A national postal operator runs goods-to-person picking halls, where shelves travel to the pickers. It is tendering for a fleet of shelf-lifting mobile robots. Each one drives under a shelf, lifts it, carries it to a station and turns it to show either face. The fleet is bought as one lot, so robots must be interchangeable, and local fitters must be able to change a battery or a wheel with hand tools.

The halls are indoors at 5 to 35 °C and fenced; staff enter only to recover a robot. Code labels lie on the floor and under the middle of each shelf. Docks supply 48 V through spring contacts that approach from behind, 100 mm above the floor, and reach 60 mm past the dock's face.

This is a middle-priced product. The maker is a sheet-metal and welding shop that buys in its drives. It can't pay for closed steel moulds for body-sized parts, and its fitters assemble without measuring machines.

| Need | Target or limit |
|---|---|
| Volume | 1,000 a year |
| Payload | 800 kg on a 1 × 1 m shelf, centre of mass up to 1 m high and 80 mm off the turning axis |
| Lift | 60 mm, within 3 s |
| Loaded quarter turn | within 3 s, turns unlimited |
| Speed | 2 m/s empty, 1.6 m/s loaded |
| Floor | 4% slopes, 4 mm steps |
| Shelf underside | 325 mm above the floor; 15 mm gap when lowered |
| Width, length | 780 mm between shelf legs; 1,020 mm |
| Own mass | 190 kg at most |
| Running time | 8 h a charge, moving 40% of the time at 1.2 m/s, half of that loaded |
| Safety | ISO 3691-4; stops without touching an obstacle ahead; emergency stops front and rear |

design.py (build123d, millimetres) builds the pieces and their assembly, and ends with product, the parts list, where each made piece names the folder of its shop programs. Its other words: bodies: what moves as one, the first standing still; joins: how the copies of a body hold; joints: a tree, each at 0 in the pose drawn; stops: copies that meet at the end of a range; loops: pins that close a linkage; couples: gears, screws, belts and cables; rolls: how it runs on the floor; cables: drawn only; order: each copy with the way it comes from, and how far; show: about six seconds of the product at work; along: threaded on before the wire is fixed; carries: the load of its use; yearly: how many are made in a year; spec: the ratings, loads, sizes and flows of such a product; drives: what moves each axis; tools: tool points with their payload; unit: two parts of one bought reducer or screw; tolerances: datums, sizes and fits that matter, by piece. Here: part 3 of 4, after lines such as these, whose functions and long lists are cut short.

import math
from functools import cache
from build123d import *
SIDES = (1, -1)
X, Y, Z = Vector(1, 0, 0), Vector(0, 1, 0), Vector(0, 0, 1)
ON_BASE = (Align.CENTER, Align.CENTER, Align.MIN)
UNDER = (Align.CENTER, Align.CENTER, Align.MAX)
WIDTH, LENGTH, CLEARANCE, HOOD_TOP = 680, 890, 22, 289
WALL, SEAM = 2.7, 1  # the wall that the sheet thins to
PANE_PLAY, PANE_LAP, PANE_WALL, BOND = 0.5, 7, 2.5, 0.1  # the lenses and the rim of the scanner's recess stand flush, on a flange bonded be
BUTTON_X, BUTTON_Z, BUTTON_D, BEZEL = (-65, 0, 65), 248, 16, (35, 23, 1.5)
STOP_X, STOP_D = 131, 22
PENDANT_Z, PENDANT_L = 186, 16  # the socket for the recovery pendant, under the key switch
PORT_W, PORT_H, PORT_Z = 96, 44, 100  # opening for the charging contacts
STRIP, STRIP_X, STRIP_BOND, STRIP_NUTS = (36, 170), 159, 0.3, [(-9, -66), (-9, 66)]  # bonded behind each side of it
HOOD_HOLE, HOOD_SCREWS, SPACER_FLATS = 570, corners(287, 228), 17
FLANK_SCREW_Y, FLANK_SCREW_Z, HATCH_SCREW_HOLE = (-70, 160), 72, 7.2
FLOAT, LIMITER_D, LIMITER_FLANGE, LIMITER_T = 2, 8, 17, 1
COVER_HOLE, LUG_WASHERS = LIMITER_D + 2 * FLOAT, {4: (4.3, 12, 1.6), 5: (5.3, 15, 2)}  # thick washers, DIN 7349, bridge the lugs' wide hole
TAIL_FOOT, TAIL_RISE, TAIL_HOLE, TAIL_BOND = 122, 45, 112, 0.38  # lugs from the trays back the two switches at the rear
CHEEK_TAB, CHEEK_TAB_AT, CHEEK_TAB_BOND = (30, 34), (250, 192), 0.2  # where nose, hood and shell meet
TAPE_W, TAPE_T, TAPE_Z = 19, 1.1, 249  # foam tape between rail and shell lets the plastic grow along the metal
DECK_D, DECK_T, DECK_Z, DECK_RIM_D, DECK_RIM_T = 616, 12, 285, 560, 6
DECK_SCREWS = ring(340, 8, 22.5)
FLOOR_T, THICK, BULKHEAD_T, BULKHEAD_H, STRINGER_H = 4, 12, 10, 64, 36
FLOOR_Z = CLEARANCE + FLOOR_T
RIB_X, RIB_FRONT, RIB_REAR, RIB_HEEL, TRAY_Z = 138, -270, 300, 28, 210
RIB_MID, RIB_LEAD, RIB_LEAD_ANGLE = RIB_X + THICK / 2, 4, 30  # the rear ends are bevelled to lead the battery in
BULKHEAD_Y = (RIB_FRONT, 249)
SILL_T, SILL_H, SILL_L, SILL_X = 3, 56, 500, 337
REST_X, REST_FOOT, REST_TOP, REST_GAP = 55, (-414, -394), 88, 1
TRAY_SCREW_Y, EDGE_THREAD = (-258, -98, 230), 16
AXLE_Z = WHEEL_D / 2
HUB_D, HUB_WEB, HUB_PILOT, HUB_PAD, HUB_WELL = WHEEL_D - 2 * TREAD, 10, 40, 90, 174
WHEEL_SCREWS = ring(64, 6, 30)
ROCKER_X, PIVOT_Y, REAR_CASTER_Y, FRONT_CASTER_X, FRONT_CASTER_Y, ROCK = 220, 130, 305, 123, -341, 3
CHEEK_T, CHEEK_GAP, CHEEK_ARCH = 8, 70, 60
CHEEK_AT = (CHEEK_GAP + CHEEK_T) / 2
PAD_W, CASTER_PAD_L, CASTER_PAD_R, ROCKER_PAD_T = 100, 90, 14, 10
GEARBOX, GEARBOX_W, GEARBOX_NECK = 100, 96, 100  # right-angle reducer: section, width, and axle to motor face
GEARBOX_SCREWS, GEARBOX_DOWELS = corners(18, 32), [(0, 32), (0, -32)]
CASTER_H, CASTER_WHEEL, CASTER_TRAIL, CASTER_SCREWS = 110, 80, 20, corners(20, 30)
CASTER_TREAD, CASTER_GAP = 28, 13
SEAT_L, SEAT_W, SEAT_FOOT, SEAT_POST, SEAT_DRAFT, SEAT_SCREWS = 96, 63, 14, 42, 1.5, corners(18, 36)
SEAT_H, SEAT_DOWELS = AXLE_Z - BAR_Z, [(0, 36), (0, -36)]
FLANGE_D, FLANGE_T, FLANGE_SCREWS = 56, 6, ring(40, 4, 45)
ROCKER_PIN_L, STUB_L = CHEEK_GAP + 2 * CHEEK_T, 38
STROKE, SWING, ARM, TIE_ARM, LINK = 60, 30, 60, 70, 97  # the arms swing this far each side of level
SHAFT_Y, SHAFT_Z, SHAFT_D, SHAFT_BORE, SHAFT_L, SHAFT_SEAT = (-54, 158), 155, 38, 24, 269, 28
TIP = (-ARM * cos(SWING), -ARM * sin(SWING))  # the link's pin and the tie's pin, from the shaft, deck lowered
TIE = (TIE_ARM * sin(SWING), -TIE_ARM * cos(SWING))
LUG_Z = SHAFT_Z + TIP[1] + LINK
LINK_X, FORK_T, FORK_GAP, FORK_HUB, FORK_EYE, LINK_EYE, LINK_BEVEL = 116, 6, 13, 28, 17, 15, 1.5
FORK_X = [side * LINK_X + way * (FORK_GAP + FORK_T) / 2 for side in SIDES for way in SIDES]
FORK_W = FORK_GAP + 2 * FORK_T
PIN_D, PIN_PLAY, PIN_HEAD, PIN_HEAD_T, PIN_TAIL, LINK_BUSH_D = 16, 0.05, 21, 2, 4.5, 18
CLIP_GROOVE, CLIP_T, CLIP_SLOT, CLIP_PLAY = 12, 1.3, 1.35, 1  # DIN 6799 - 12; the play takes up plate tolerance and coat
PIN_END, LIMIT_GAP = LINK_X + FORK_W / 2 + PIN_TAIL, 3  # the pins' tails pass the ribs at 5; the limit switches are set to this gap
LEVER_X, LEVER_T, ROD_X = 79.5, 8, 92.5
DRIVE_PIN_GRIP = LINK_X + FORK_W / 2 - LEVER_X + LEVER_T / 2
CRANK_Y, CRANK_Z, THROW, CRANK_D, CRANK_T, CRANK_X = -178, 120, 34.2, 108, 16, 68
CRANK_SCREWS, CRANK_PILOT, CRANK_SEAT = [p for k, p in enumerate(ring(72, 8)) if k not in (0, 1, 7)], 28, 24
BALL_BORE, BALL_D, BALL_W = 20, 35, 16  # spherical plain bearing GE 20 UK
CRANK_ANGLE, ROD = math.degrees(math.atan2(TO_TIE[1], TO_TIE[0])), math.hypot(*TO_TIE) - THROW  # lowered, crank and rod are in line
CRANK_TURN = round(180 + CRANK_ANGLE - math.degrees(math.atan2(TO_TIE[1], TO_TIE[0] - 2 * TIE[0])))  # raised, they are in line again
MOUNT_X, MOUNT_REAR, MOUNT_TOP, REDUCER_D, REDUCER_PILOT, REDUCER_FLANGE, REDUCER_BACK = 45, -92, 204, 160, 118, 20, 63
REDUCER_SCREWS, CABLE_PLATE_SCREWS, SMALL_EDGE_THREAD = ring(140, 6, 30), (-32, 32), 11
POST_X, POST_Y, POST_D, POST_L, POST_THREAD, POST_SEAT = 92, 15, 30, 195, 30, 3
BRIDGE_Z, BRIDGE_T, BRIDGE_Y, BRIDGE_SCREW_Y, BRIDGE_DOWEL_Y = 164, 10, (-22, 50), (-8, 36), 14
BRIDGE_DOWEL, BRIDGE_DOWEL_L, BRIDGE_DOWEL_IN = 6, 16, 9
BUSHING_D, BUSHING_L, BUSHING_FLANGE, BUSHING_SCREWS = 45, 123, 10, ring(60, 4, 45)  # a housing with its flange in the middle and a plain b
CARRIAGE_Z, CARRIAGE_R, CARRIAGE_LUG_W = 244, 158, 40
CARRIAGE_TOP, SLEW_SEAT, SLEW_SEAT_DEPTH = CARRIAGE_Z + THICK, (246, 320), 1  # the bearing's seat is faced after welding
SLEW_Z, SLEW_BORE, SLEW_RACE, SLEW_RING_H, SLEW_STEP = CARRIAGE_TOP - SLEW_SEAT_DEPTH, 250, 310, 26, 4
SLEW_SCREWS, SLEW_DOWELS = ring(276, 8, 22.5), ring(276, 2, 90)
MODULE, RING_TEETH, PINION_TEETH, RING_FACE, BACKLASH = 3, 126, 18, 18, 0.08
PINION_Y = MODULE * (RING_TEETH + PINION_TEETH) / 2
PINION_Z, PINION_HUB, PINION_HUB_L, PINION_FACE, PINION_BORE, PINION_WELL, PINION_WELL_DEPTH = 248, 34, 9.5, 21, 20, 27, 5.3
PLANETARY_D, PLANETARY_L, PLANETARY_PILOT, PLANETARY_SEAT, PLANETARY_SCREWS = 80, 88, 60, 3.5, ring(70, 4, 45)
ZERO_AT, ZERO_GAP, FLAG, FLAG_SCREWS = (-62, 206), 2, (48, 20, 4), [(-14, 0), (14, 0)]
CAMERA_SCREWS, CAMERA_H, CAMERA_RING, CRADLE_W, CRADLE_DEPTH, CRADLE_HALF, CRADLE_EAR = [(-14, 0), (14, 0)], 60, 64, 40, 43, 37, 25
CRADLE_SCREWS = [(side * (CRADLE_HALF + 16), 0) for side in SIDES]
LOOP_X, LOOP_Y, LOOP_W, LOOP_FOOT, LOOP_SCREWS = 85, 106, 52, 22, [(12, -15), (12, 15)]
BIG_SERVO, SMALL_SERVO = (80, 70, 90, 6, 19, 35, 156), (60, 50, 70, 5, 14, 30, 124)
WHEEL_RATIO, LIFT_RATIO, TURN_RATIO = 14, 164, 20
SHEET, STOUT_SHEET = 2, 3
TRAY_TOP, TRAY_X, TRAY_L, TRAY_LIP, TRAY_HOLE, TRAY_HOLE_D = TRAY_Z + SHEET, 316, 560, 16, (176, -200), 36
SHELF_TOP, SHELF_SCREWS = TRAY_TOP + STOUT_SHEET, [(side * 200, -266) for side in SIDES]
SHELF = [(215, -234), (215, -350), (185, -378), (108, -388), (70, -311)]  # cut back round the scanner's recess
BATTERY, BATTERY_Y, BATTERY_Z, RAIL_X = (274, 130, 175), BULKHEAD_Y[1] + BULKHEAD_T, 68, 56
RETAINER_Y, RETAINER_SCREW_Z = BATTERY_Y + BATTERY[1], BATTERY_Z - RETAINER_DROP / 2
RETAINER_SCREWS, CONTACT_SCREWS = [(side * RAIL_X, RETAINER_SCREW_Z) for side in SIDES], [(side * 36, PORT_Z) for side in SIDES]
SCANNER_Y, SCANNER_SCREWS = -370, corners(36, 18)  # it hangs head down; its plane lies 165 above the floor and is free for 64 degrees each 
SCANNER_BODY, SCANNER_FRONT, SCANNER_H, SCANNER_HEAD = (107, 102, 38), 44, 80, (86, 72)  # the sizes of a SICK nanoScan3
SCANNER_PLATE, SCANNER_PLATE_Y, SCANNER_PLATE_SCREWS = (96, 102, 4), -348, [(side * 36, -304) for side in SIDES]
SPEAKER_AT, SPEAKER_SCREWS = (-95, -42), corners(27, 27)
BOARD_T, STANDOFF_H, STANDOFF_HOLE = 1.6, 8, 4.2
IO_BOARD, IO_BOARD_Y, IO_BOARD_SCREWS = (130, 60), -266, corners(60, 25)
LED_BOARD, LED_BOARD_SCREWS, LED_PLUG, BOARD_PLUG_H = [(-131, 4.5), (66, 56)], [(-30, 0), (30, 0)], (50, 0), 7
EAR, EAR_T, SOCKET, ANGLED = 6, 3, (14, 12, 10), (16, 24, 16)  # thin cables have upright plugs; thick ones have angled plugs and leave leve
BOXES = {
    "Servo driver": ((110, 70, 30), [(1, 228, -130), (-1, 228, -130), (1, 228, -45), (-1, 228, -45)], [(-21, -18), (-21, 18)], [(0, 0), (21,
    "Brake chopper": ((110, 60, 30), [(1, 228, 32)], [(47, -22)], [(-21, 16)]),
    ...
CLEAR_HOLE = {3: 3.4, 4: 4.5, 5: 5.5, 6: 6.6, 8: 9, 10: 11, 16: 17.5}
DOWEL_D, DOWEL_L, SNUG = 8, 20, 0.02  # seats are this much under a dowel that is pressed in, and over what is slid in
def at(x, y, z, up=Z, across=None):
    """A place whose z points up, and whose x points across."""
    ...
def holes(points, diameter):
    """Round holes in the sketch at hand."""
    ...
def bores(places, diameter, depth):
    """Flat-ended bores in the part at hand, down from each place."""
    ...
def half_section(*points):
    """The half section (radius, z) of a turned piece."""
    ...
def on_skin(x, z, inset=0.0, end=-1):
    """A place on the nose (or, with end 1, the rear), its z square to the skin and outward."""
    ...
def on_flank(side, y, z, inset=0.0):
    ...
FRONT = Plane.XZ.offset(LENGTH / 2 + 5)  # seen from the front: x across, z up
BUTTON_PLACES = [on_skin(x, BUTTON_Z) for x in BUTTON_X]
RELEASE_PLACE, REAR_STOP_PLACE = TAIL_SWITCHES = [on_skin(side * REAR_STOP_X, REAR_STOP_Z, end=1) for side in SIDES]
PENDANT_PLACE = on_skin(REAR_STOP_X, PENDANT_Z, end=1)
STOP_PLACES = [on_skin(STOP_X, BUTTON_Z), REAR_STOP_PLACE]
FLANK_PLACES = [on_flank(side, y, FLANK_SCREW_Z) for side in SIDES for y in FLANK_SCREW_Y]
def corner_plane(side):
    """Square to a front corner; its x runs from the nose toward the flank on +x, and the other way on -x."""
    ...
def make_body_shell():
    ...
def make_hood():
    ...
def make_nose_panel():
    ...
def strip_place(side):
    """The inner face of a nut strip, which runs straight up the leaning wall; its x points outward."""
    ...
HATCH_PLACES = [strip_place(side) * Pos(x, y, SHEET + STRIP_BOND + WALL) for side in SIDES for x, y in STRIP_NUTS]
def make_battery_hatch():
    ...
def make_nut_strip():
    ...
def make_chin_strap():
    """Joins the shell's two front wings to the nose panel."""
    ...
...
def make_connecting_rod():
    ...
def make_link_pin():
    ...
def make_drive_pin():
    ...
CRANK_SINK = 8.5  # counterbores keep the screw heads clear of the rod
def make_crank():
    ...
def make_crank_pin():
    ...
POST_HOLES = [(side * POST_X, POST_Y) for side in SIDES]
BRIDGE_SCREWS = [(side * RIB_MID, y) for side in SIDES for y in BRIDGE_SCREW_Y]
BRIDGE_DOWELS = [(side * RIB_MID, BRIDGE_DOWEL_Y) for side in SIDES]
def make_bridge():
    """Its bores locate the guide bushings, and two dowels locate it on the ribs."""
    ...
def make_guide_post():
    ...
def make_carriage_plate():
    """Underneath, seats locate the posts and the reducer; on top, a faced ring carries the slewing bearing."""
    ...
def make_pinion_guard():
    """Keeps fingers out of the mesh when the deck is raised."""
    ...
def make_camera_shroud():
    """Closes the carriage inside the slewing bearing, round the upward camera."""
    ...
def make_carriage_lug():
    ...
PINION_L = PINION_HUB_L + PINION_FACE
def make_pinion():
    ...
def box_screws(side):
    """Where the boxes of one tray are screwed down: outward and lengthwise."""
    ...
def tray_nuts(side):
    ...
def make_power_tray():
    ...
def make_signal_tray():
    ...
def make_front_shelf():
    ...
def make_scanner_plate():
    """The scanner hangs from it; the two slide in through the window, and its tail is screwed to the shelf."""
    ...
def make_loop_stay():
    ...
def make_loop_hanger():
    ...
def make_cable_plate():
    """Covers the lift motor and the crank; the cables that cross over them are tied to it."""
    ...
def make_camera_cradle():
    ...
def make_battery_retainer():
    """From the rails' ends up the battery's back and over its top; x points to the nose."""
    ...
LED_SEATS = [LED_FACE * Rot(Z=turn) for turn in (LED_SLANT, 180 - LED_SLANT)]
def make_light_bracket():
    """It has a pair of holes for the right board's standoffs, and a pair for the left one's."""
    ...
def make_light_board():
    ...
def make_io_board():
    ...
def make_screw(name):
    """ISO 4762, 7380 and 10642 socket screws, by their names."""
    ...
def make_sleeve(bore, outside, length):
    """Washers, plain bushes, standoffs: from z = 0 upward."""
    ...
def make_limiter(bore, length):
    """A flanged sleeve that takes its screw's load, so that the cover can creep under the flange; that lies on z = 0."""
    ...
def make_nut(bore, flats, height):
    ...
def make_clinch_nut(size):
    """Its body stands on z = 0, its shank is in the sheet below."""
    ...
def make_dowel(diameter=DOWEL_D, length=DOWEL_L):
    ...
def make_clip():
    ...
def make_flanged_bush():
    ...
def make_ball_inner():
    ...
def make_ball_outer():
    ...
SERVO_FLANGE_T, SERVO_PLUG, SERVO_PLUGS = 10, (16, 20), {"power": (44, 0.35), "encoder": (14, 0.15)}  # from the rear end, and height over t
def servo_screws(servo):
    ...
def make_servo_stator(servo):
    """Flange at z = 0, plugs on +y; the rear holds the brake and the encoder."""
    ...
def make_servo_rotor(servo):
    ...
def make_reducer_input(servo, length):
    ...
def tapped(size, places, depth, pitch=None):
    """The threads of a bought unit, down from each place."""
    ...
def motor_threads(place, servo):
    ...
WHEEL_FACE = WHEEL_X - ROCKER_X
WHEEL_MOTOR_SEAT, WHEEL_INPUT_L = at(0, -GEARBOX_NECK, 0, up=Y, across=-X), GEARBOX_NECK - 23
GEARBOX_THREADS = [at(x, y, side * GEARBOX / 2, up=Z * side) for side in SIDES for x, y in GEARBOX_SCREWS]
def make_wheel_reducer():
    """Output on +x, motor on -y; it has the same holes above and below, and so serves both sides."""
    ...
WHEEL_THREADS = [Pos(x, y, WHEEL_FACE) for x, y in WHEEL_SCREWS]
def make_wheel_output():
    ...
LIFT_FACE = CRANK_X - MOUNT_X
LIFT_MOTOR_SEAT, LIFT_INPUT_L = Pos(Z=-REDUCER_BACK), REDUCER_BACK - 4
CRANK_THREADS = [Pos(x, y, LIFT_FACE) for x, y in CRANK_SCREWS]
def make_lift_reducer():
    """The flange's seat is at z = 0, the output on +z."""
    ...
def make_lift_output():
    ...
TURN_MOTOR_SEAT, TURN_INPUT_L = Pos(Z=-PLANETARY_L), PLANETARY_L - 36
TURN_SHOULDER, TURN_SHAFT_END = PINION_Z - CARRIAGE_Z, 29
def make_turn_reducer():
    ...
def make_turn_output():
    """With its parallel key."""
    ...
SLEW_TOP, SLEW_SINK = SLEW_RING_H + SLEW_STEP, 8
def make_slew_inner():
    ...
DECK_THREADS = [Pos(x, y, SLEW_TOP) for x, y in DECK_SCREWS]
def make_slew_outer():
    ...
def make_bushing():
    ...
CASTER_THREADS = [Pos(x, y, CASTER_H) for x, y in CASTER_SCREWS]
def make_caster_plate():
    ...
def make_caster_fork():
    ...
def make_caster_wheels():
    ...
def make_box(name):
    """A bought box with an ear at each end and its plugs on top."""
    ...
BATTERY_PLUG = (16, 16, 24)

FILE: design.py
BATTERY_PLUGS = {name: at(x, (BATTERY[1] + BATTERY_PLUG[1]) / 2, z, up=way) for name, x, z, way in (
    ("plus", 110, 92, X), ("minus", 110, 72, X), ("converter", 110, 52, X), ("charging", 80, 100, -Z), ("data", -110, 92, -X), ("on and off", -110, 72, -X))}


def make_battery():
    with BuildPart() as battery:
        Box(*BATTERY, align=ON_BASE)
        fillet(battery.edges(), 4)
        with Locations(*BATTERY_PLUGS.values()):
            Box(*BATTERY_PLUG)
        with Locations(*[(side * 98, BATTERY[1] / 2, BATTERY[2] - 35) for side in SIDES]):  # grips
            Box(56, 30, 22, mode=Mode.SUBTRACT)
    return battery.part


CONTACT_THREADS = [at(x, 0, 0, up=-Z) for x, _ in CONTACT_SCREWS]


def make_charging_block():
    with BuildPart() as block:
        with BuildSketch():
            RectangleRounded(90, 38, 5)
        extrude(amount=20)
        with Locations(*[(side * 15, 0, 20) for side in SIDES]):
            Box(20, 26, 4, align=ON_BASE)
        bores(CONTACT_THREADS, 3, 12)
    return block.part


CAMERA_THREADS = [at(x, y, 0, up=-Z) for x, y in CAMERA_SCREWS]


@cache
def make_camera():
    """Back at z = 0, lens and ring light on +z, plug on +y."""
    with BuildPart() as camera:
        Box(44, 44, CAMERA_H - 16, align=ON_BASE)
        with Locations((0, 0, CAMERA_H)):
            Cylinder(CAMERA_RING / 2, 16, align=UNDER)
        bores([(0, 0, CAMERA_H)], 44, 5)
        with Locations((0, 0, CAMERA_H - 5)):
            Cylinder(11, 4, align=ON_BASE)
        with Locations(at(0, 22, 20, up=Y)):
            Cylinder(7, 14, align=ON_BASE)
        bores(CAMERA_THREADS, 4, 10)
    return camera.part


SCANNER_THREADS, SCANNER_PLUG_L = [Pos(x, y) for x, y in SCANNER_SCREWS], 16
SCANNER_PLUGS = [at(side * 14, SCANNER_BODY[1] - SCANNER_FRONT + SCANNER_PLUG_L, -22, up=Y) for side in SIDES]


def make_scanner():
    """Hangs from its foot; plugs on +y."""
    with BuildPart() as scanner:
        with BuildSketch():
            with Locations((0, -SCANNER_FRONT)):
                RectangleRounded(*SCANNER_BODY[:2], 18, align=(Align.CENTER, Align.MIN))
        extrude(amount=-SCANNER_BODY[2])
        with Locations((0, 0, -SCANNER_BODY[2])):
            Cone(SCANNER_HEAD[1] / 2, SCANNER_HEAD[0] / 2, SCANNER_H - SCANNER_BODY[2], align=UNDER)
        with Locations(*SCANNER_PLUGS):
            Cylinder(7, SCANNER_PLUG_L, align=UNDER)
        bores(SCANNER_THREADS, 4, 10)
    return scanner.part


def make_speaker():
    with BuildPart() as speaker:
        with BuildSketch():
            RectangleRounded(66, 66, 6)
            holes(SPEAKER_SCREWS, CLEAR_HOLE[4])
        extrude(amount=4)
        revolve(half_section((0, 4), (29, 4), (18, 16), (18, 28), (0, 28)), Axis.Z)
        revolve(half_section((0, 0), (26, 0), (10, 10), (0, 10)), Axis.Z, mode=Mode.SUBTRACT)
    return speaker.part


SWITCH_L = 28


@cache
def make_proximity_switch(length):
    """The sensing face is at z = 0."""
    with BuildPart() as switch:
        Cylinder(6, length, align=ON_BASE)
        chamfer(switch.edges().filter_by(GeomType.CIRCLE), 0.5)
    return switch.part


BUTTON_L, STOP_L = 30, 42


@cache
def make_button():
    with BuildPart() as button:
        revolve(half_section((0, -BUTTON_L), (BUTTON_D / 2, -BUTTON_L), (BUTTON_D / 2, 0), (9, 0), (9, 1), (8, 2), (6.5, 2), (6.5, 3), (0, 3.5)), Axis.Z)
    return button.part


@cache
def make_stop_button():
    with BuildPart() as button:
        revolve(half_section((0, -STOP_L), (STOP_D / 2, -STOP_L), (STOP_D / 2, 0), (14.5, 0), (14.5, 5), (10, 6), (10, 10), (20, 11), (20, 17), (17, 20), (10, 22), (0, 22.5)), Axis.Z)
    return button.part


def make_key_switch():
    with BuildPart() as switch:
        revolve(half_section((0, -STOP_L), (STOP_D / 2, -STOP_L), (STOP_D / 2, 0), (14.5, 0), (14.5, 5), (10, 6), (10, 10), (0, 10)), Axis.Z)
        with Locations((0, 0, 10)):  # keyhole
            Box(2, 9, 14, align=UNDER, mode=Mode.SUBTRACT)
    return switch.part


def make_pendant_socket():
    with BuildPart() as socket:
        revolve(half_section((0, -PENDANT_L), (BUTTON_D / 2, -PENDANT_L), (BUTTON_D / 2, 0), (10, 0), (10, 2), (BUTTON_D / 2, 2), (BUTTON_D / 2, 8), (6, 8), (6, 0), (0, 0)), Axis.Z)
    return socket.part


SPACER_L = FLANK_RAIL_TOP - TRAY_TOP


@cache
def make_hood_spacer():
    with BuildPart() as spacer:
        with BuildSketch():
            RegularPolygon(SPACER_FLATS / 2, 6, major_radius=False)
        extrude(amount=SPACER_L)
        Cylinder(3, 12, align=UNDER)
        bores([(0, 0, SPACER_L)], 6, 14)
    return spacer.part


@cache
def make_grommet():
    r = TRAY_HOLE_D / 2
    with BuildPart() as grommet:
        revolve(half_section((r - 3, -2), (r + 3, -2), (r + 3, 0), (r, 0), (r, SHEET), (r + 3, SHEET), (r + 3, SHEET + 2), (r - 3, SHEET + 2)), Axis.Z)
    return grommet.part


# ================================================================ places
def upright(x, y=0, z=0, across=Y):
    """For a plate that stands lengthwise, from x outward to +x."""
    return at(x, y, z, up=X, across=across)


def each(places, points, z=0.0, down=False):
    """A screw's place at each point of each place; down: its head hangs below."""
    return [place * at(x, y, z, up=-Z if down else Z) for place in places for x, y in points]


def tail(place, length):
    """The far end of what goes in at a place."""
    return place * at(0, 0, -length, up=-Z)


HERE = [Location()]
DRIVE_UNITS = [Pos(side * ROCKER_X, 0, AXLE_Z) * Rot(Y=90 - 90 * side) for side in SIDES]
WHEEL_OUTPUTS = [unit * Rot(Y=90) for unit in DRIVE_UNITS]
WHEELS = [output * Pos(Z=WHEEL_FACE) for output in WHEEL_OUTPUTS]
DRIVE_PADS = [Pos(side * ROCKER_X, 0, AXLE_Z + GEARBOX / 2) for side in SIDES]
CASTER_PLACES = [Pos(x, y) * Rot(Z=90 * (y < 0)) for x, y in CASTERS]
ROCKER_PINS = [seat * at(-ROCKER_PIN_L / 2, 0, SEAT_H, up=-X) for seat in SEAT_PLACES]
REDUCER = upright(MOUNT_X, CRANK_Y, CRANK_Z)
CRANK = REDUCER * Rot(Z=CRANK_ANGLE) * Pos(Z=LIFT_FACE)
CRANK_EYE = CRANK * Pos(THROW, 0, ROD_X - CRANK_X)
TURN_DRIVE = Pos(0, PINION_Y, CARRIAGE_Z) * Rot(Z=90)
BIG_MOTORS = [Pos(side * ROCKER_X, 0, AXLE_Z) * WHEEL_MOTOR_SEAT for side in SIDES] + [REDUCER * LIFT_MOTOR_SEAT]
TURN_MOTOR = TURN_DRIVE * TURN_MOTOR_SEAT
STUBS = [at(side * (RIB_X + THICK), y, SHAFT_Z, up=X * side) for y in SHAFT_Y for side in SIDES]
LINK_FEET = [(side * LINK_X, y + TIP[0], SHAFT_Z + TIP[1]) for y in SHAFT_Y for side in SIDES]
TIE_EYES = [(side * LINK_X, y + TIE[0], SHAFT_Z + TIE[1]) for y in SHAFT_Y for side in SIDES]
LINK_HEADS = [(x, y, LUG_Z) for x, y, _ in LINK_FEET]
INNER_PINS = [at(x - math.copysign(FORK_W / 2, x), y, z, up=X * -math.copysign(1, x)) for x, y, z in LINK_FEET + TIE_EYES[1:]]
LINK_PINS = INNER_PINS + [at(x + math.copysign(FORK_W / 2, x), y, z, up=X * math.copysign(1, x)) for x, y, z in LINK_HEADS]
DRIVE_PIN = at(LEVER_X - LEVER_T / 2, *TIE_EYES[0][1:], up=-X)
CLIP_DROP, REAR_CLIPS = CLIP_PLAY + (CLIP_SLOT + CLIP_T) / 2, (10, 11)  # these two are pushed on from the rear, the others from the front
BUSHINGS = [Pos(x, y, BRIDGE_Z + BRIDGE_T) for x, y in POST_HOLES]
CRADLE_Z = CARRIAGE_Z - CRADLE_DEPTH - SHEET
CAMERAS = [at(0, 0, BRIDGE_Z, up=-Z, across=-X), Pos(Z=CRADLE_Z + SHEET)]
LIMIT_SWITCHES = [at(-PIN_END - LIMIT_GAP, y, z, up=-X) for y, z in LIMIT_HOLES]
ZERO_SWITCH, ZERO_SWITCH_L = at(*ZERO_AT, DECK_Z - FLAG[2] - ZERO_GAP, up=-Z), 60
TRAYS = [Pos(Z=TRAY_Z) * Rot(Z=90 - 90 * side) for side in SIDES]
BOX_PLACES = {name: [Pos(side * x, y, TRAY_TOP) * Rot(Z=90 - 90 * side) for side, x, y in places] for name, (_, places, *_) in BOXES.items()}
BATTERY_PLACE = Pos(0, BATTERY_Y + BATTERY[1] / 2, BATTERY_Z)
CHARGING_PLACE = at(0, RETAINER_Y + SHEET, PORT_Z, up=Y)
SCANNER = Pos(0, SCANNER_Y, SHELF_TOP)
IO_PLACE = Pos(0, IO_BOARD_Y, TRAY_TOP + STANDOFF_H)
LED_BOARDS = [place * seat * Pos(Z=STANDOFF_H - SHEET) for place, seat in zip(LED_PLACES, LED_SEATS)]
SILLS = [on_flank(1, 0, FLANK_SCREW_Z, WALL + SILL_T), on_flank(-1, 0, FLANK_SCREW_Z, WALL) * Rot(Y=180)]
CHEEK_TABS = [on_skin(side * CHEEK_TAB_AT[0], CHEEK_TAB_AT[1], WALL + CHEEK_TAB_BOND + SHEET) for side in SIDES]
STOP_NUTS = [STOP_PLACES[0] * Pos(Z=-WALL - 4.17), *[place * Pos(Z=-WALL - TAIL_BOND - STOUT_SHEET - 4) for place in TAIL_SWITCHES[::-1]]]
TRAY_NUTS = [each([place], tray_nuts(side), down=True) for place, side in zip(TRAYS, SIDES)]

# class 8.8, those of the crank 12.9; those that hold plastics are locked by a nylon patch, the others by threadlocker
SCREWS = {
    "Seat screw": "ISO4762 M10x25", "Pivot screw": "ISO4762 M5x12", "Drive unit screw": "ISO4762 M10x25", "Motor screw": "ISO4762 M6x20", "Wheel screw": "ISO4762 M8x25",
    "Caster screw": "ISO4762 M8x20", "Reducer screw": "ISO4762 M10x30", "Crank screw": "ISO4762 M8x20", "Crank pin screw": "ISO7380 M6x12", "Stub screw": "ISO4762 M5x16",
    "Bridge screw": "ISO4762 M6x20", "Bushing screw": "ISO4762 M6x20", "Post screw": "ISO4762 M16x35", "Slew screw": "ISO4762 M8x30", "Planetary screw": "ISO10642 M6x20",
    "Turn motor screw": "ISO4762 M5x20", "Pinion screw": "ISO7380 M6x12", "Deck screw": "ISO10642 M8x25", "Flag screw": "ISO10642 M5x12", "Floor camera screw": "ISO4762 M4x16",
    "Shelf camera screw": "ISO4762 M4x10", "Cradle screw": "ISO4762 M4x20", "Tray screw": "ISO4762 M6x16", "Box screw": "ISO4762 M4x8", "Shelf screw": "ISO4762 M4x8",
    "Scanner screw": "ISO10642 M4x12", "Speaker screw": "ISO4762 M4x8", "Board screw": "ISO4762 M3x6", "Bracket screw": "ISO4762 M4x6", "Cable plate screw": "ISO4762 M5x10",
    "Contact screw": "ISO10642 M3x10", "Retainer screw": "ISO4762 M5x10", "Lug screw": "ISO4762 M5x12", "Flank screw": "ISO7380 M5x10", "Hatch screw": "ISO7380 M5x8", "Hood screw": "ISO7380 M6x16",
    "Tail screw": "ISO4762 M4x10", "Scanner plate screw": "ISO4762 M4x8", "Loop screw": "ISO4762 M4x10",
}


def screws(name, places):
    return [place * make_screw(SCREWS[name]) for place in places]


if __name__ == "__main__":
    assembly = Compound(children=[
        Pos(Z=CLEARANCE) * make_floor_plate(),  # Floor plate-1
        Pos(Z=FLOOR_Z) * make_crossbar(),  # Crossbar-1
        Pos(Z=FLOOR_Z) * make_front_pad(),  # Front pad-1
        *[upright(side * RIB_MID - THICK / 2) * make_rib() for side in SIDES],  # Rib
        *[at(0, y + BULKHEAD_T, FLOOR_Z, up=-Y) * make_bulkhead() for y in BULKHEAD_Y],  # Bulkhead

        REDUCER * make_reducer_mount(),  # Reducer mount-1
        at(0, MOUNT_REAR + BULKHEAD_T, FLOOR_Z, up=-Y) * make_stringer(),  # Stringer-1
        *[upright(side * RAIL_X - BULKHEAD_T / 2) * make_battery_rail() for side in SIDES],  # Battery rail
        *[upright(side * REST_X - FLOOR_T / 2) * make_nose_rest() for side in SIDES],  # Nose rest
        *[place * Pos(Y=-SILL_HOLES[0][1]) * make_sill() for place in SILLS],  # Sill
        *[tail(place, WALL + SILL_T) * make_clinch_nut(5) for place in FLANK_PLACES],  # Sill nut
        *[Pos(Z=FLOOR_Z) * Rot(Z=turn) * make_bumper_carrier() for turn in (180, 0)],  # Bumper carrier
        *[Pos(x, y, CLEARANCE) * make_pillar() for x, y in HOOD_SCREWS],  # Pillar

        *[seat * make_pivot_seat() for seat in SEAT_PLACES],  # Pivot seat
        *[seat * at(way * SEAT_W / 2, 0, SEAT_H, up=X * way) * make_flanged_bush() for seat in SEAT_PLACES for way in SIDES],  # Seat bush
        *screws("Seat screw", each(SEAT_PLACES, SEAT_SCREWS, SEAT_FOOT)),  # Seat screw
        *[place * make_dowel() for place in each(SEAT_PLACES, SEAT_DOWELS, -DOWEL_L / 2)],  # Seat dowel
        *[upright(side * (ROCKER_X + way * CHEEK_AT) - CHEEK_T / 2) * make_side_cheek() for side in SIDES for way in SIDES],  # Side cheek
        *[at(0, FRONT_CASTER_Y + way * CHEEK_AT + CHEEK_T / 2, 0, up=-Y) * make_cross_cheek() for way in SIDES],  # Cross cheek
        *[place * make_drive_pad() for place in DRIVE_PADS],  # Drive pad
        *[place * Pos(Z=CASTER_H) * make_caster_pad() for place in CASTER_PLACES],  # Caster pad
        *[place * make_rocker_pin() for place in ROCKER_PINS],  # Rocker pin
        *screws("Pivot screw", each(ROCKER_PINS, FLANGE_SCREWS, FLANGE_T)),  # Pivot screw
        *[place * make_caster_plate() for place in CASTER_PLACES],  # Caster plate
        *[Pos(x, y) * make_caster_fork() for x, y in CASTERS],  # Caster fork
        *[upright(x, y + CASTER_TRAIL, CASTER_WHEEL / 2) * make_caster_wheels() for x, y in CASTERS],  # Caster wheels
        *screws("Caster screw", each(CASTER_PLACES, CASTER_SCREWS, CASTER_H + ROCKER_PAD_T)),  # Caster screw

        *[unit * make_wheel_reducer() for unit in DRIVE_UNITS],  # Wheel reducer
        *[place * make_wheel_output() for place in WHEEL_OUTPUTS],  # Wheel reducer output
        *[place * make_reducer_input(BIG_SERVO, WHEEL_INPUT_L) for place in BIG_MOTORS[:2]],  # Wheel reducer input
        *[place * make_dowel() for place in each(DRIVE_PADS, GEARBOX_DOWELS, -DOWEL_L / 2)],  # Drive dowel
        *screws("Drive unit screw", each(DRIVE_PADS, GEARBOX_SCREWS, ROCKER_PAD_T)),  # Drive unit screw
        *[place * make_servo_stator(BIG_SERVO) for place in BIG_MOTORS],  # Servo stator
        *[place * make_servo_rotor(BIG_SERVO) for place in BIG_MOTORS],  # Servo rotor
        *screws("Motor screw", each(BIG_MOTORS, servo_screws(BIG_SERVO), -SERVO_FLANGE_T, down=True)),  # Motor screw
        *[place * make_wheel_hub() for place in WHEELS],  # Wheel hub
        *[place * make_tyre() for place in WHEELS],  # Tyre
        *screws("Wheel screw", each(WHEELS, WHEEL_SCREWS, HUB_WEB)),  # Wheel screw

        REDUCER * make_lift_reducer(),  # Lift reducer-1
        CRANK * Pos(Z=-LIFT_FACE) * make_lift_output(),  # Lift reducer output-1
        BIG_MOTORS[2] * make_reducer_input(BIG_SERVO, LIFT_INPUT_L),  # Lift reducer input-1
        *screws("Reducer screw", each([REDUCER], REDUCER_SCREWS, -REDUCER_FLANGE, down=True)),  # Reducer screw
        CRANK * make_crank(),  # Crank-1
        CRANK * Pos(THROW, 0) * make_crank_pin(),  # Crank pin-1
        *screws("Crank screw", each([CRANK], CRANK_SCREWS, CRANK_T - CRANK_SINK)),  # Crank screw
        CRANK_EYE * make_ball_inner(),  # Rod bearing inner-1
        CRANK_EYE * make_ball_outer(),  # Rod bearing outer-1
        CRANK_EYE * Pos(Z=BALL_W / 2) * make_sleeve(6.6, 22, 2),  # Crank pin washer-1
        *screws("Crank pin screw", [CRANK_EYE * Pos(Z=BALL_W / 2 + 2)]),  # Crank pin screw
        CRANK_EYE * Pos(Z=-THICK / 2) * make_connecting_rod(),  # Connecting rod-1
        CRANK_EYE * Pos(ROD, 0, -7.5) * make_sleeve(PIN_D, LINK_BUSH_D + 0.03, 15),  # Rod bush-1
        *[upright(0, y, SHAFT_Z) * make_lift_shaft() for y in SHAFT_Y],  # Lift shaft
        *[upright(x - FORK_T / 2, y, SHAFT_Z) * make_bell_crank() for y in SHAFT_Y for x in FORK_X],  # Bell crank
        *[upright(side * LINK_X, y, SHAFT_Z) * make_fork_ring() for y in SHAFT_Y for side in SIDES],  # Fork ring
        upright(LEVER_X - LEVER_T / 2, SHAFT_Y[0], SHAFT_Z) * make_drive_lever(),  # Drive lever-1
        *[at(side * SHAFT_L / 2, y, SHAFT_Z, up=X * side) * make_flanged_bush() for y in SHAFT_Y for side in SIDES],  # Shaft bush
        *[place * make_stub_shaft() for place in STUBS],  # Stub shaft
        *screws("Stub screw", each(STUBS, FLANGE_SCREWS, FLANGE_T)),  # Stub screw
        *[upright(x - THICK / 2, y, z, across=Z) * make_lift_link() for x, y, z in LINK_FEET],  # Lift link
        *[upright(x - THICK / 2, y, z) * make_tie_bar() for x, y, z in TIE_EYES[:2]],  # Tie bar
        *[upright(x - THICK / 2, y, z) * make_sleeve(PIN_D, LINK_BUSH_D + 0.03, THICK) for x, y, z in LINK_FEET + LINK_HEADS + TIE_EYES],  # Link bush
        *[place * make_link_pin() for place in LINK_PINS],  # Link pin
        DRIVE_PIN * make_drive_pin(),  # Drive pin-1
        *[place * Pos(Z=-FORK_W - CLIP_DROP) * Rot(Z=180 * (k in REAR_CLIPS)) * make_clip() for k, place in enumerate(LINK_PINS, 1)],  # Clip
        DRIVE_PIN * Pos(Z=-DRIVE_PIN_GRIP - CLIP_DROP) * make_clip(),  # Clip
        *[place * make_proximity_switch(SWITCH_L) for place in LIMIT_SWITCHES],  # Limit switch
        *[at(-RIB_X - THICK, y, z, up=-X) * make_nut(12, 18, 6) for y, z in LIMIT_HOLES],  # Switch nut
        Pos(Z=BRIDGE_Z) * make_bridge(),  # Bridge-1
        *[place * make_dowel(BRIDGE_DOWEL, BRIDGE_DOWEL_L) for place in each(HERE, BRIDGE_DOWELS, BRIDGE_Z - BRIDGE_DOWEL_IN)],  # Bridge dowel
        *screws("Bridge screw", each(HERE, BRIDGE_SCREWS, BRIDGE_Z + BRIDGE_T)),  # Bridge screw
        *[place * make_bushing() for place in BUSHINGS],  # Guide bushing
        *screws("Bushing screw", each(BUSHINGS, BUSHING_SCREWS, BUSHING_FLANGE)),  # Bushing screw

        Pos(Z=CARRIAGE_Z) * make_carriage_plate(),  # Carriage plate-1
        *[upright(x - FORK_T / 2, y + TIP[0], LUG_Z) * make_carriage_lug() for y in SHAFT_Y for x in FORK_X],  # Carriage lug
        Pos(0, PINION_Y, CARRIAGE_TOP) * make_pinion_guard(),  # Pinion guard-1
        *[Pos(x, y, CARRIAGE_Z + POST_SEAT) * make_guide_post() for x, y in POST_HOLES],  # Guide post
        *screws("Post screw", each(HERE, POST_HOLES, CARRIAGE_TOP)),  # Post screw
        Pos(Z=SLEW_Z) * make_slew_inner(),  # Slewing inner ring-1
        Pos(Z=SLEW_Z) * make_slew_outer(),  # Slewing geared ring-1
        *[place * make_dowel() for place in each(HERE, SLEW_DOWELS, SLEW_Z - DOWEL_L / 2)],  # Slew dowel
        *screws("Slew screw", each(HERE, SLEW_SCREWS, SLEW_Z + SLEW_RING_H - SLEW_SINK)),  # Slew screw
        TURN_DRIVE * make_turn_reducer(),  # Turn reducer-1
        TURN_DRIVE * make_turn_output(),  # Turn reducer output-1
        TURN_MOTOR * make_reducer_input(SMALL_SERVO, TURN_INPUT_L),  # Turn reducer input-1
        TURN_MOTOR * make_servo_stator(SMALL_SERVO),  # Turn stator-1
        TURN_MOTOR * make_servo_rotor(SMALL_SERVO),  # Turn rotor-1
        *screws("Planetary screw", each([TURN_DRIVE], PLANETARY_SCREWS, THICK)),  # Planetary screw
        *screws("Turn motor screw", each([TURN_MOTOR], servo_screws(SMALL_SERVO), -SERVO_FLANGE_T, down=True)),  # Turn motor screw
        TURN_DRIVE * Pos(Z=TURN_SHOULDER) * make_pinion(),  # Pinion-1
        TURN_DRIVE * Pos(Z=TURN_SHOULDER + PINION_L - PINION_WELL_DEPTH) * make_sleeve(6.6, 26, 2),  # Pinion washer-1
        *screws("Pinion screw", [TURN_DRIVE * Pos(Z=TURN_SHOULDER + PINION_L - PINION_WELL_DEPTH + 2)]),  # Pinion screw
        ZERO_SWITCH * make_proximity_switch(ZERO_SWITCH_L),  # Zero switch-1
        *[Pos(*ZERO_AT, z) * make_nut(12, 18, 6) for z in (CARRIAGE_Z - 6, CARRIAGE_TOP)],  # Switch nut
        Pos(Z=CRADLE_Z) * make_camera_cradle(),  # Camera cradle-1
        *[place * make_clinch_nut(4) for place in each(HERE, CRADLE_SCREWS, CARRIAGE_Z - SHEET, down=True)],  # Cradle nut
        *screws("Cradle screw", each(HERE, CRADLE_SCREWS, CARRIAGE_TOP + SHEET)),  # Cradle screw
        Pos(Z=CARRIAGE_TOP) * make_camera_shroud(),  # Camera shroud-1
        *[place * make_camera() for place in CAMERAS],  # Camera
        *screws("Floor camera screw", each(HERE, CAMERA_SCREWS, BRIDGE_Z + BRIDGE_T)),  # Floor camera screw
        *screws("Shelf camera screw", each(HERE, CAMERA_SCREWS, CRADLE_Z, down=True)),  # Shelf camera screw
        LOOP_STAY * make_loop_stay(),  # Loop stay-1
        LOOP_HANGER * make_loop_hanger(),  # Loop hanger-1
        *screws("Loop screw", each([LOOP_STAY, LOOP_HANGER], LOOP_SCREWS, SHEET)),  # Loop screw
        Pos(Z=DECK_Z) * make_deck(),  # Deck-1
        Pos(Z=DECK_Z + DECK_T) * make_deck_pad(),  # Deck pad-1
        *screws("Deck screw", each(HERE, DECK_SCREWS, DECK_Z + DECK_T)),  # Deck screw
        FLAG_PLACE * at(0, 0, DECK_Z, up=-Z) * make_zero_flag(),  # Zero flag-1
        *screws("Flag screw", each(HERE, FLAG_HOLES, DECK_Z - FLAG[2], down=True)),  # Flag screw

        TRAYS[0] * make_power_tray(),  # Power tray-1
        TRAYS[1] * make_signal_tray(),  # Signal tray-1
        *[place * make_clinch_nut(4) for places in TRAY_NUTS for place in places],  # Tray nut
        *[Pos(side * TRAY_HOLE[0], TRAY_HOLE[1], TRAY_Z) * make_grommet() for side in SIDES],  # Grommet
        Pos(Z=TRAY_TOP) * make_front_shelf(),  # Front shelf-1
        *[place * make_clinch_nut(5) for place in each(HERE, LUG_SCREWS, TRAY_TOP, down=True)],  # Shelf nut
        *screws("Tray screw", [Pos(side * RIB_MID, y, SHELF_TOP if y < SHELF[0][1] else TRAY_TOP) for y in TRAY_SCREW_Y for side in SIDES]),  # Tray screw
        *screws("Shelf screw", each(HERE, SHELF_SCREWS, SHELF_TOP)),  # Shelf screw
        *[place * make_box("Servo driver") for place in BOX_PLACES["Servo driver"]],  # Servo driver
        BOX_PLACES["Brake chopper"][0] * make_box("Brake chopper"),  # Brake chopper-1
        BOX_PLACES["Converter"][0] * make_box("Converter"),  # Converter-1
        BOX_PLACES["Bus block"][0] * make_box("Bus block"),  # Bus block-1
        BOX_PLACES["Contactor"][0] * make_box("Contactor"),  # Contactor-1
        BOX_PLACES["Fuse"][0] * make_box("Fuse"),  # Fuse-1
        BOX_PLACES["Controller"][0] * make_box("Controller"),  # Controller-1
        BOX_PLACES["Safety relay"][0] * make_box("Safety relay"),  # Safety relay-1
        BOX_PLACES["Radio switch"][0] * make_box("Radio switch"),  # Radio switch-1
        *screws("Box screw", [Pos(side * x, y, TRAY_TOP + EAR_T) for side in SIDES for x, y in box_screws(side)]),  # Box screw
        SCANNER * make_scanner(),  # Scanner-1
        Pos(Z=SHELF_TOP) * make_scanner_plate(),  # Scanner plate-1
        *screws("Scanner screw", each([SCANNER], SCANNER_SCREWS, SCANNER_PLATE[2])),  # Scanner screw
        *screws("Scanner plate screw", each(HERE, SCANNER_PLATE_SCREWS, SHELF_TOP + SCANNER_PLATE[2])),  # Scanner plate screw
        IO_PLACE * make_io_board(),  # IO board-1
        *[place * make_light_bracket() for place in LED_PLACES],  # Light bracket
        *screws("Bracket screw", each(HERE, BRACKET_THREADS, FLOOR_Z + SHEET)),  # Bracket screw
        *[place * make_light_board() for place in LED_BOARDS],  # Light board
        *[place * make_sleeve(3, STANDOFF_HOLE, STANDOFF_H) for place in each([IO_PLACE], IO_BOARD_SCREWS, -STANDOFF_H) + each(LED_BOARDS, LED_BOARD_SCREWS, -STANDOFF_H)],  # Standoff
        *screws("Board screw", each([IO_PLACE], IO_BOARD_SCREWS, BOARD_T) + each(LED_BOARDS, LED_BOARD_SCREWS, BOARD_T)),  # Board screw
        Pos(*SPEAKER_AT, FLOOR_Z) * make_speaker(),  # Speaker-1
        *screws("Speaker screw", each(HERE, SPEAKER_THREADS, FLOOR_Z + 4)),  # Speaker screw
        Pos(MOUNT_X + THICK / 2, CRANK_Y, MOUNT_TOP) * make_cable_plate(),  # Cable plate-1
        *screws("Cable plate screw", [Pos(MOUNT_X + THICK / 2, CRANK_Y + y, MOUNT_TOP + SHEET) for y in CABLE_PLATE_SCREWS]),  # Cable plate screw
        BATTERY_PLACE * make_battery(),  # Battery-1
        at(0, RETAINER_Y, BATTERY_Z, across=-Y) * make_battery_retainer(),  # Battery retainer-1
        *screws("Retainer screw", [at(x, RETAINER_Y + SHEET, z, up=Y) for x, z in RETAINER_SCREWS]),  # Retainer screw
        CHARGING_PLACE * make_charging_block(),  # Charging block-1
        *screws("Contact screw", [CHARGING_PLACE * thread * Pos(Z=SHEET) for thread in CONTACT_THREADS]),  # Contact screw

        *[Rot(Z=turn) * make_bumper() for turn in (180, 0)],  # Bumper
        Location() * make_body_shell(),  # Body shell-1
        Location(corner_plane(1)) * make_right_lens(),  # Right lens-1
        Location(corner_plane(-1)) * make_left_lens(),  # Left lens-1
        *[place * make_limiter(5.3, WALL) for place in FLANK_PLACES],  # Flank sleeve
        *screws("Flank screw", [place * Pos(Z=LIMITER_T) for place in FLANK_PLACES]),  # Flank screw
        *[strip_place(side) * make_nut_strip() for side in SIDES],  # Nut strip
        *[tail(place, WALL + STRIP_BOND + SHEET) * make_clinch_nut(5) for place in HATCH_PLACES],  # Hatch nut
        Location() * make_battery_hatch(),  # Battery hatch-1
        *[place * Pos(Z=-WALL - STRIP_BOND) * make_sleeve(5.3, 7, WALL + STRIP_BOND) for place in HATCH_PLACES],  # Hatch sleeve
        *screws("Hatch screw", HATCH_PLACES),  # Hatch screw
        Location() * make_nose_panel(),  # Nose panel-1
        Location(FRONT) * make_scanner_recess(),  # Scanner recess-1
        *[place * Pos(Z=BOND) * make_button_bezel() for place in BUTTON_PLACES],  # Button bezel
        *[place * Pos(Z=BOND + BEZEL[2]) * make_button() for place in BUTTON_PLACES],  # Button
        PENDANT_PLACE * Pos(Z=BOND) * make_pendant_socket(),  # Pendant socket-1
        *[place * Pos(Z=-WALL - 3.1) * make_nut(BUTTON_D, 19, 3) for place in [*BUTTON_PLACES, PENDANT_PLACE]],  # Button nut
        *[place * Pos(Z=BOND) * make_stop_button() for place in STOP_PLACES],  # Stop button
        RELEASE_PLACE * Pos(Z=BOND) * make_key_switch(),  # Release switch-1
        *[place * make_nut(STOP_D, 26, 4) for place in STOP_NUTS],  # Stop nut
        Location() * make_chin_strap(),  # Chin strap-1
        Location() * make_tail_strap(),  # Tail strap-1
        *[place * make_cheek_tab() for place in CHEEK_TABS],  # Cheek tab
        *[Rot(Z=turn) * make_flank_rail() for turn in (0, 180)],  # Flank rail
        *[Rot(Z=turn) * make_rail_tape() for turn in (0, 180)],  # Rail tape
        *[place * make_tail_lug() for place in TAIL_LUGS],  # Tail lug
        *[place * make_sleeve(*LUG_WASHERS[4]) for place in each(HERE, TAIL_SCREWS, TRAY_TOP + STOUT_SHEET)],  # Tail washer
        *screws("Tail screw", each(HERE, TAIL_SCREWS, TRAY_TOP + STOUT_SHEET + LUG_WASHERS[4][2])),  # Tail screw
        *[lug_place(side) * make_nose_lug() for side in SIDES],  # Nose lug
        *[place * make_sleeve(*LUG_WASHERS[5]) for place in each(HERE, LUG_SCREWS, SHELF_TOP + STOUT_SHEET)],  # Lug washer
        *screws("Lug screw", each(HERE, LUG_SCREWS, SHELF_TOP + STOUT_SHEET + LUG_WASHERS[5][2])),  # Lug screw
        *[Pos(x, y, TRAY_TOP) * make_hood_spacer() for x, y in HOOD_SCREWS],  # Hood spacer
        Location() * make_hood(),  # Hood-1
        *[Pos(x, y, HOOD_TOP) * make_limiter(6.3, WALL + SHEET) for x, y in HOOD_SCREWS],  # Hood sleeve
        *screws("Hood screw", each(HERE, HOOD_SCREWS, HOOD_TOP + LIMITER_T)),  # Hood screw
    ])


# ================================================================ the product
def copies(name, first, last=None):
    return [f"{name}-{k}" for k in range(first, (last or first) + 1)]


def lot(name, k, count):
    """The k-th set of count copies."""
    return copies(name, count * (k - 1) + 1, count * k)


def put(names, way=Z, travel=60):
    return {"put": [names] if isinstance(names, str) else names, "from": list(way), "travel": travel}


def steer(names, *moves):
    return {"put": [names] if isinstance(names, str) else names, "path": [list(move) for move in moves]}


def group(name, *steps):
    return {"group": name, "steps": [steps[0] if isinstance(steps[0], dict) else {"put": steps[0] if isinstance(steps[0], list) else [steps[0]]}, *steps[1:]]}


def axis_of(place):
    return Plane(place).z_dir


def made(material, finish, **more):
    return {"material": material, "finish": finish, **more}


def bought(name, finish, grams, **more):
    return {"bought": name, "finish": finish, "grams": grams, **more}


def male(size, start, end):
    return [{"male": True, "d": size, "pitch": 1, "from": [0, 0, start], "to": [0, 0, end]}]


def hinge(name, on, point, axis, **more):
    return {"name": name, "type": "hinge", "on": on, "moves": name, "at": list(point), "axis": list(axis), **more}


STEEL, FRAME, ROCKER, LINKAGE, PINS = "mild steel S235", "#2c2f36 paint", "#3d5a80 paint", "#c9a227 paint", ("alloy steel 42CrMo4", "blackened steel")
WHITE, DARK, BLACK, OPAL = "#e9eaee plastic", "#1d1f2a plastic", "#141416 plastic", "#dbe4ff plastic"
MADE = {
    **{name: made(STEEL, FRAME) for name in ("Floor plate", "Crossbar", "Front pad", "Bulkhead", "Stringer", "Battery rail", "Nose rest", "Sill", "Bumper carrier", "Pillar", "Bridge")},
    **{name: made("structural steel S355", FRAME) for name in ("Rib", "Reducer mount")},
    **{name: made(STEEL, ROCKER) for name in ("Side cheek", "Cross cheek", "Drive pad", "Caster pad")},
    **{name: made(STEEL, LINKAGE) for name in ("Lift shaft", "Bell crank", "Fork ring", "Drive lever", "Lift link", "Tie bar", "Connecting rod")},
    **{name: made(STEEL, "black paint") for name in ("Carriage plate", "Carriage lug", "Pinion guard")},
    **{name: made(*PINS) for name in ("Rocker pin", "Stub shaft", "Link pin", "Drive pin", "Crank pin")},
    **{name: made("steel DC01", "zinc steel") for name in ("Front shelf", "Cable plate", "Camera cradle", "Battery retainer", "Light bracket", "Nose lug", "Tail lug", "Nut strip", "Loop stay", "Loop hanger")},
    **{name: made("aluminium 5052-H32", "aluminium") for name in ("Power tray", "Signal tray", "Flank rail")},
    **{name: made("ABS", DARK) for name in ("Chin strap", "Tail strap", "Cheek tab")},
    "Pivot seat": made("aluminium A356", "aluminium"), "Wheel hub": made("ductile iron", "grey paint"), "Tyre": made("TPU", "#35363a plastic"),
    "Crank": made("steel C45", "blackened steel"), "Guide post": made("hardened shaft steel", "steel"), "Pinion": made("alloy steel 42CrMo4", "steel"),
    "Deck": made("aluminium 6061-T6", "#33363d paint"), "Deck pad": made("rubber NBR", "#3b3e45 rubber"), "Zero flag": made(STEEL, "zinc steel"),
    "Hood": made("ABS", WHITE), "Nose panel": made("ABS", WHITE), "Body shell": made("ABS", DARK), "Battery hatch": made("ABS V0", DARK),
    "Button bezel": made("ABS", BLACK), "Camera shroud": made("ABS", BLACK),
    "Right lens": made("PC", OPAL), "Left lens": made("PC", OPAL), "Scanner recess": made("ABS", BLACK), "Scanner plate": made("aluminium 5052-H32", "black paint"),
    "IO board": made("FR4", "green"), "Light board": made("FR4", "white"),
}
BIG, SMALL = [f"servo motor 48 V {size} 3000 rpm with 24 V brake and absolute multi-turn encoder" for size in ("750 W 2.39 N m", "400 W 1.27 N m")]
BEVEL, CYCLO = f"right-angle planetary reducer {WHEEL_RATIO}:1 with wheel flange", f"cycloidal reducer {LIFT_RATIO}:1, 412 N m"
PLANET = f"planetary reducer size {PLANETARY_D}, {TURN_RATIO}:1, 120 N m, with taper roller output bearings for 3200 N radial"
SLEW = f"sealed four-point slewing bearing, {RING_TEETH} teeth of module {MODULE}"
CASTER = f"twin-wheel swivel castor {CASTER_WHEEL} x {CASTER_TREAD} for driverless trucks, cast polyurethane on steel, ball bearings, 500 kg at 4 km/h, 375 kg at 8 km/h"
BALL = "maintenance-free spherical plain bearing GE 20 UK, PTFE-lined"
BUSH = bought("flanged self-lubricating bronze bush 20 x 25 x 25", "bronze", 45, material="phosphor bronze")
BOUGHT = {
    **{name: {"bought": size} for name, size in SCREWS.items()},
    **{name: {"bought": SCREWS[name], "finish": "blackened steel"} for name in ("Deck screw", "Post screw")},
    **{name: {"bought": SCREWS[name], "finish": "zinc steel"} for name in ("Hood screw", "Flank screw")},
    "Servo stator": bought(BIG, "black paint", 2500), "Servo rotor": bought(BIG, "steel", 700),

    "Turn stator": bought(SMALL, "black paint", 1500), "Turn rotor": bought(SMALL, "steel", 300),
    "Wheel reducer": bought(BEVEL, "aluminium", 2900, threads=tapped(10, GEARBOX_THREADS, 18) + motor_threads(WHEEL_MOTOR_SEAT, BIG_SERVO)),
    "Wheel reducer output": bought(BEVEL, "steel", 1500, threads=tapped(8, WHEEL_THREADS, 16)), "Wheel reducer input": bought(BEVEL, "steel", 170),
    "Lift reducer": bought(CYCLO, "grey paint", 4300, threads=motor_threads(LIFT_MOTOR_SEAT, BIG_SERVO)),
    "Lift reducer output": bought(CYCLO, "steel", 2100, threads=tapped(8, CRANK_THREADS, 16)), "Lift reducer input": bought(CYCLO, "steel", 140),
    "Turn reducer": bought(PLANET, "aluminium", 1650, threads=tapped(6, each(HERE, PLANETARY_SCREWS), 12) + motor_threads(TURN_MOTOR_SEAT, SMALL_SERVO)),
    "Turn reducer output": bought(PLANET, "steel", 480, threads=tapped(6, [Pos(Z=TURN_SHAFT_END)], 16)), "Turn reducer input": bought(PLANET, "steel", 100),
    "Slewing inner ring": bought(SLEW, "blackened steel", 5200), "Slewing geared ring": bought(SLEW, "blackened steel", 6500, threads=tapped(8, DECK_THREADS, 16)),
    "Caster plate": bought(CASTER, "zinc steel", 460, threads=tapped(8, CASTER_THREADS, 10)), "Caster fork": bought(CASTER, "zinc steel", 550), "Caster wheels": bought(CASTER, "#35363a plastic", 1000),
    "Rod bearing inner": bought(BALL, "steel", 30), "Rod bearing outer": bought(BALL, "steel", 35),
    "Guide bushing": bought("centre-flanged guide housing with two graphite-plugged bronze bushes 30 x 30, bore E7, 29 N/mm2", "aluminium", 530),
    "Seat bush": BUSH, "Shaft bush": BUSH,
    "Link bush": bought("wrapped PTFE-lined bush 16 x 18 x 12", "bronze", 5), "Rod bush": bought("wrapped PTFE-lined bush 16 x 18 x 15", "bronze", 6),
    **{name: {"bought": f"ISO2338 {DOWEL_D}x{DOWEL_L}"} for name in ("Drive dowel", "Slew dowel", "Seat dowel")},
    "Bridge dowel": {"bought": f"ISO2338 {BRIDGE_DOWEL}x{BRIDGE_DOWEL_L}"}, "Clip": {"bought": "DIN6799 12"},
    "Switch nut": {"bought": "ISO4035 M12x1"}, "Standoff": {"bought": "STANDOFF M3x8"},
    **{name: {"bought": "CLINCH M4"} for name in ("Tray nut", "Cradle nut")}, **{name: {"bought": "CLINCH M5"} for name in ("Sill nut", "Shelf nut", "Hatch nut")},
    "Crank pin washer": bought("large washer 6.6 x 22 x 2 (ISO 7094)", "zinc steel", 5), "Pinion washer": bought("shaft end washer 6.6 x 26 x 2", "zinc steel", 8),
    "Limit switch": bought("inductive proximity switch M12, quasi-flush, 6 mm, short, with side cable outlet, 24 V", "nickel", 20, threads=male(12, 0, SWITCH_L)),
    "Zero switch": bought("inductive proximity switch M12, 4 mm, with side cable outlet, 24 V", "nickel", 30, threads=male(12, 0, ZERO_SWITCH_L)),
    "Camera": bought("code camera with ring light, power over Ethernet, 4 W", "black paint", 180, threads=tapped(4, CAMERA_THREADS, 10)),
    "Scanner": bought("safety laser scanner, 3 m protective field, with switched fields, two safe outputs and Ethernet, 24 V 4 W", BLACK, 670, threads=tapped(4, SCANNER_THREADS, 10)),
    "Speaker": bought("speaker 8 ohm 3 W", BLACK, 90),
    "Battery": bought("lithium iron phosphate battery 48 V 27 Ah, 80 A, 150 A for 5 s, with protection board, thermistors, fused outputs and an on and off input", "#27496d paint", 14000),
    "Charging block": bought("charging contact block 60 V 30 A", BLACK, 160, threads=tapped(3, CONTACT_THREADS, 12)),
    "Servo driver": bought("servo driver 48 V 20 A (60 A peak) with CAN, two-channel safe torque off, quick stop input, safe speed output and 24 V inputs for logic and brake", "black paint", 400),
    "Brake chopper": bought("brake chopper 56 V with a 1.5 ohm resistor, 2 kW for 3 s, and a normally closed thermal switch of 85 C on it", "aluminium", 550),
    "Converter": bought("DC converter 48 V to 24 V 150 W with input fuse", "aluminium", 330), "Bus block": bought("two-pole distribution block 125 A with a slow 30 A fuse for each driver and a slow 15 A one for the chopper", "grey plastic", 260),
    "Contactor": bought("DC contactor 100 A with precharge and mirror contact, coil 24 V 2 W", BLACK, 350), "Fuse": bought("slow fuse 80 A 58 V in its holder", BLACK, 90),
    "Controller": bought("robot controller with inertial unit and two switched Ethernet ports, 24 V 15 W", "aluminium", 600),
    "Safety relay": bought("programmable two-channel safety relay with speed monitor, Ethernet port for safe messages, 32 inputs, and 16 instant or delayed 2 A outputs, 24 V 5 W", "#e3b505 plastic", 420),
    "Radio switch": bought("wireless client with four-port Ethernet switch, two ports with power over Ethernet, 24 V 20 W", "grey paint", 230),
    "Bumper": bought("safety bumper of cellular rubber with a switch strip, made to shape, 35 x 33", "#15161a rubber", 650, material="rubber EPDM"), "Grommet": bought("grommet 36 x 2", "black rubber", 5, material="rubber EPDM"),
    "Button": bought("illuminated push button 16 mm, 24 V", "#f4f6ff plastic", 15, threads=male(BUTTON_D, 0, -BUTTON_L)),
    "Button nut": bought("panel nut M16 x 1", "nickel", 3, threads=tapped(BUTTON_D, [Pos(Z=3)], 3, pitch=1)),
    "Stop button": bought("emergency stop button 22 mm, two normally closed contacts, 24 V 3 A", "#a3202a plastic", 45, threads=male(STOP_D, 0, -STOP_L)),
    "Release switch": bought("key switch 22 mm, three positions, four contacts, 24 V 3 A", BLACK, 70, threads=male(STOP_D, 0, -STOP_L)),
    "Pendant socket": bought("keyed circular panel socket 16 mm, 8 pins, 24 V 3 A", "nickel", 12, threads=male(BUTTON_D, 0, -PENDANT_L)),
    "Stop nut": bought("panel nut M22 x 1", "nickel", 5, threads=tapped(STOP_D, [Pos(Z=4)], 4, pitch=1)),
    "Hood sleeve": bought("flanged compression limiter for M6", "zinc steel", 2), "Flank sleeve": bought("flanged compression limiter for M5", "blackened steel", 2),
    "Lug washer": bought("thick washer 5.3 x 15 x 2 (DIN 7349)", "zinc steel", 2.4), "Tail washer": bought("thick washer 4.3 x 12 x 1.6 (DIN 7349)", "zinc steel", 1.2),
    "Hatch sleeve": bought("compression limiter for M5, 3 long", "zinc steel", 0.4),
    "Rail tape": bought(f"double-sided acrylic foam tape {TAPE_W} x {TAPE_T}, off the roll", "#55585c plastic", 7),
    "Hood spacer": bought("hexagon spacer M6, male and female", "aluminium", 30, threads=male(6, 0, -12) + tapped(6, [Pos(Z=SPACER_L)], 14)),
}

SIDE_NAMES = ("right", "left")
CASTER_NAMES = [f"{end} {side} caster" for end in ("rear", "front") for side in SIDE_NAMES]
CASTER_CARRIERS = ["right rocker", "left rocker", "cross rocker", "cross rocker"]
LINK_NAMES = [f"{end} {side} link" for end in ("front", "rear") for side in SIDE_NAMES]
SHAFT_NAMES = ["front shaft", "rear shaft"]


def caster_parts(k):
    return [f"Caster pad-{k}", f"Caster plate-{k}", *lot("Caster screw", k, 4)]


def pins(*numbers):
    return [f"{name}-{k}" for k in numbers for name in ("Link pin", "Clip")]


BODIES = {
    "frame": ["Floor plate-1"],
    "cross rocker": [*copies("Cross cheek", 1, 2), "Rocker pin-3", *lot("Pivot screw", 3, 4), *caster_parts(3), *caster_parts(4)],
    "lift crank": ["Lift reducer output-1", "Crank-1", "Crank pin-1", *copies("Crank screw", 1, len(CRANK_SCREWS)), "Rod bearing inner-1", "Crank pin washer-1", "Crank pin screw-1"],
    "lift rotor": ["Servo rotor-3", "Lift reducer input-1"],
    "rod": ["Connecting rod-1", "Rod bearing outer-1", "Rod bush-1"],
    "front shaft": ["Lift shaft-1", *lot("Bell crank", 1, 4), *lot("Fork ring", 1, 2), "Drive lever-1", *lot("Shaft bush", 1, 2), *pins(1, 2, 5), "Drive pin-1", "Clip-12"],
    "rear shaft": ["Lift shaft-2", *lot("Bell crank", 2, 4), *lot("Fork ring", 2, 2), *lot("Shaft bush", 2, 2), *pins(3, 4, 6, 7)],
    **{name: [f"Lift link-{k}", f"Link bush-{k}", f"Link bush-{k + 4}"] for k, name in enumerate(LINK_NAMES, 1)},
    "lift": ["Carriage plate-1", *copies("Carriage lug", 1, 8), "Pinion guard-1", *pins(8, 9, 10, 11), *copies("Guide post", 1, 2), *copies("Post screw", 1, 2), "Slewing inner ring-1", *copies("Slew dowel", 1, 2),
             *copies("Slew screw", 1, 8), "Turn reducer-1", "Turn stator-1", *copies("Planetary screw", 1, 4), *copies("Turn motor screw", 1, 4), "Zero switch-1", *copies("Switch nut", 3, 4), "Camera shroud-1",
             "Camera cradle-1", *copies("Cradle nut", 1, 2), *copies("Cradle screw", 1, 2), "Camera-2", *copies("Shelf camera screw", 1, 2), "Loop hanger-1", *copies("Loop screw", 3, 4)],
    "turntable": ["Slewing geared ring-1", "Deck-1", "Deck pad-1", *copies("Deck screw", 1, 8), "Zero flag-1", *copies("Flag screw", 1, 2)],
    "pinion": ["Pinion-1", "Turn reducer output-1", "Pinion washer-1", "Pinion screw-1"],
    "turn rotor": ["Turn rotor-1", "Turn reducer input-1"],
}
# on a level floor the rockers stand still: they swing where the ground is uneven
JOINTS = [
    hinge("cross rocker", "frame", (0, FRONT_CASTER_Y, AXLE_Z), Y, range=[-ROCK, ROCK]),
    hinge("lift crank", "frame", (CRANK_X, CRANK_Y, CRANK_Z), -X, range=[0, CRANK_TURN]),
    hinge("lift rotor", "frame", BIG_MOTORS[2].position, -X),
    hinge("rod", "lift crank", CRANK_EYE.position, X),
    *[hinge(name, "frame", (0, y, SHAFT_Z), -X) for name, y in zip(SHAFT_NAMES, SHAFT_Y)],
    *[hinge(name, SHAFT_NAMES[k // 2], LINK_FEET[k], X) for k, name in enumerate(LINK_NAMES)],
    {"name": "lift", "type": "slide", "on": "frame", "moves": "lift", "at": [0, POST_Y, CARRIAGE_Z], "axis": list(Z), "range": [0, STROKE]},
    hinge("turntable", "lift", (0, 0, DECK_Z), Z),
    hinge("pinion", "lift", TURN_DRIVE.position, Z),
    hinge("turn rotor", "lift", TURN_MOTOR.position, Z),
]
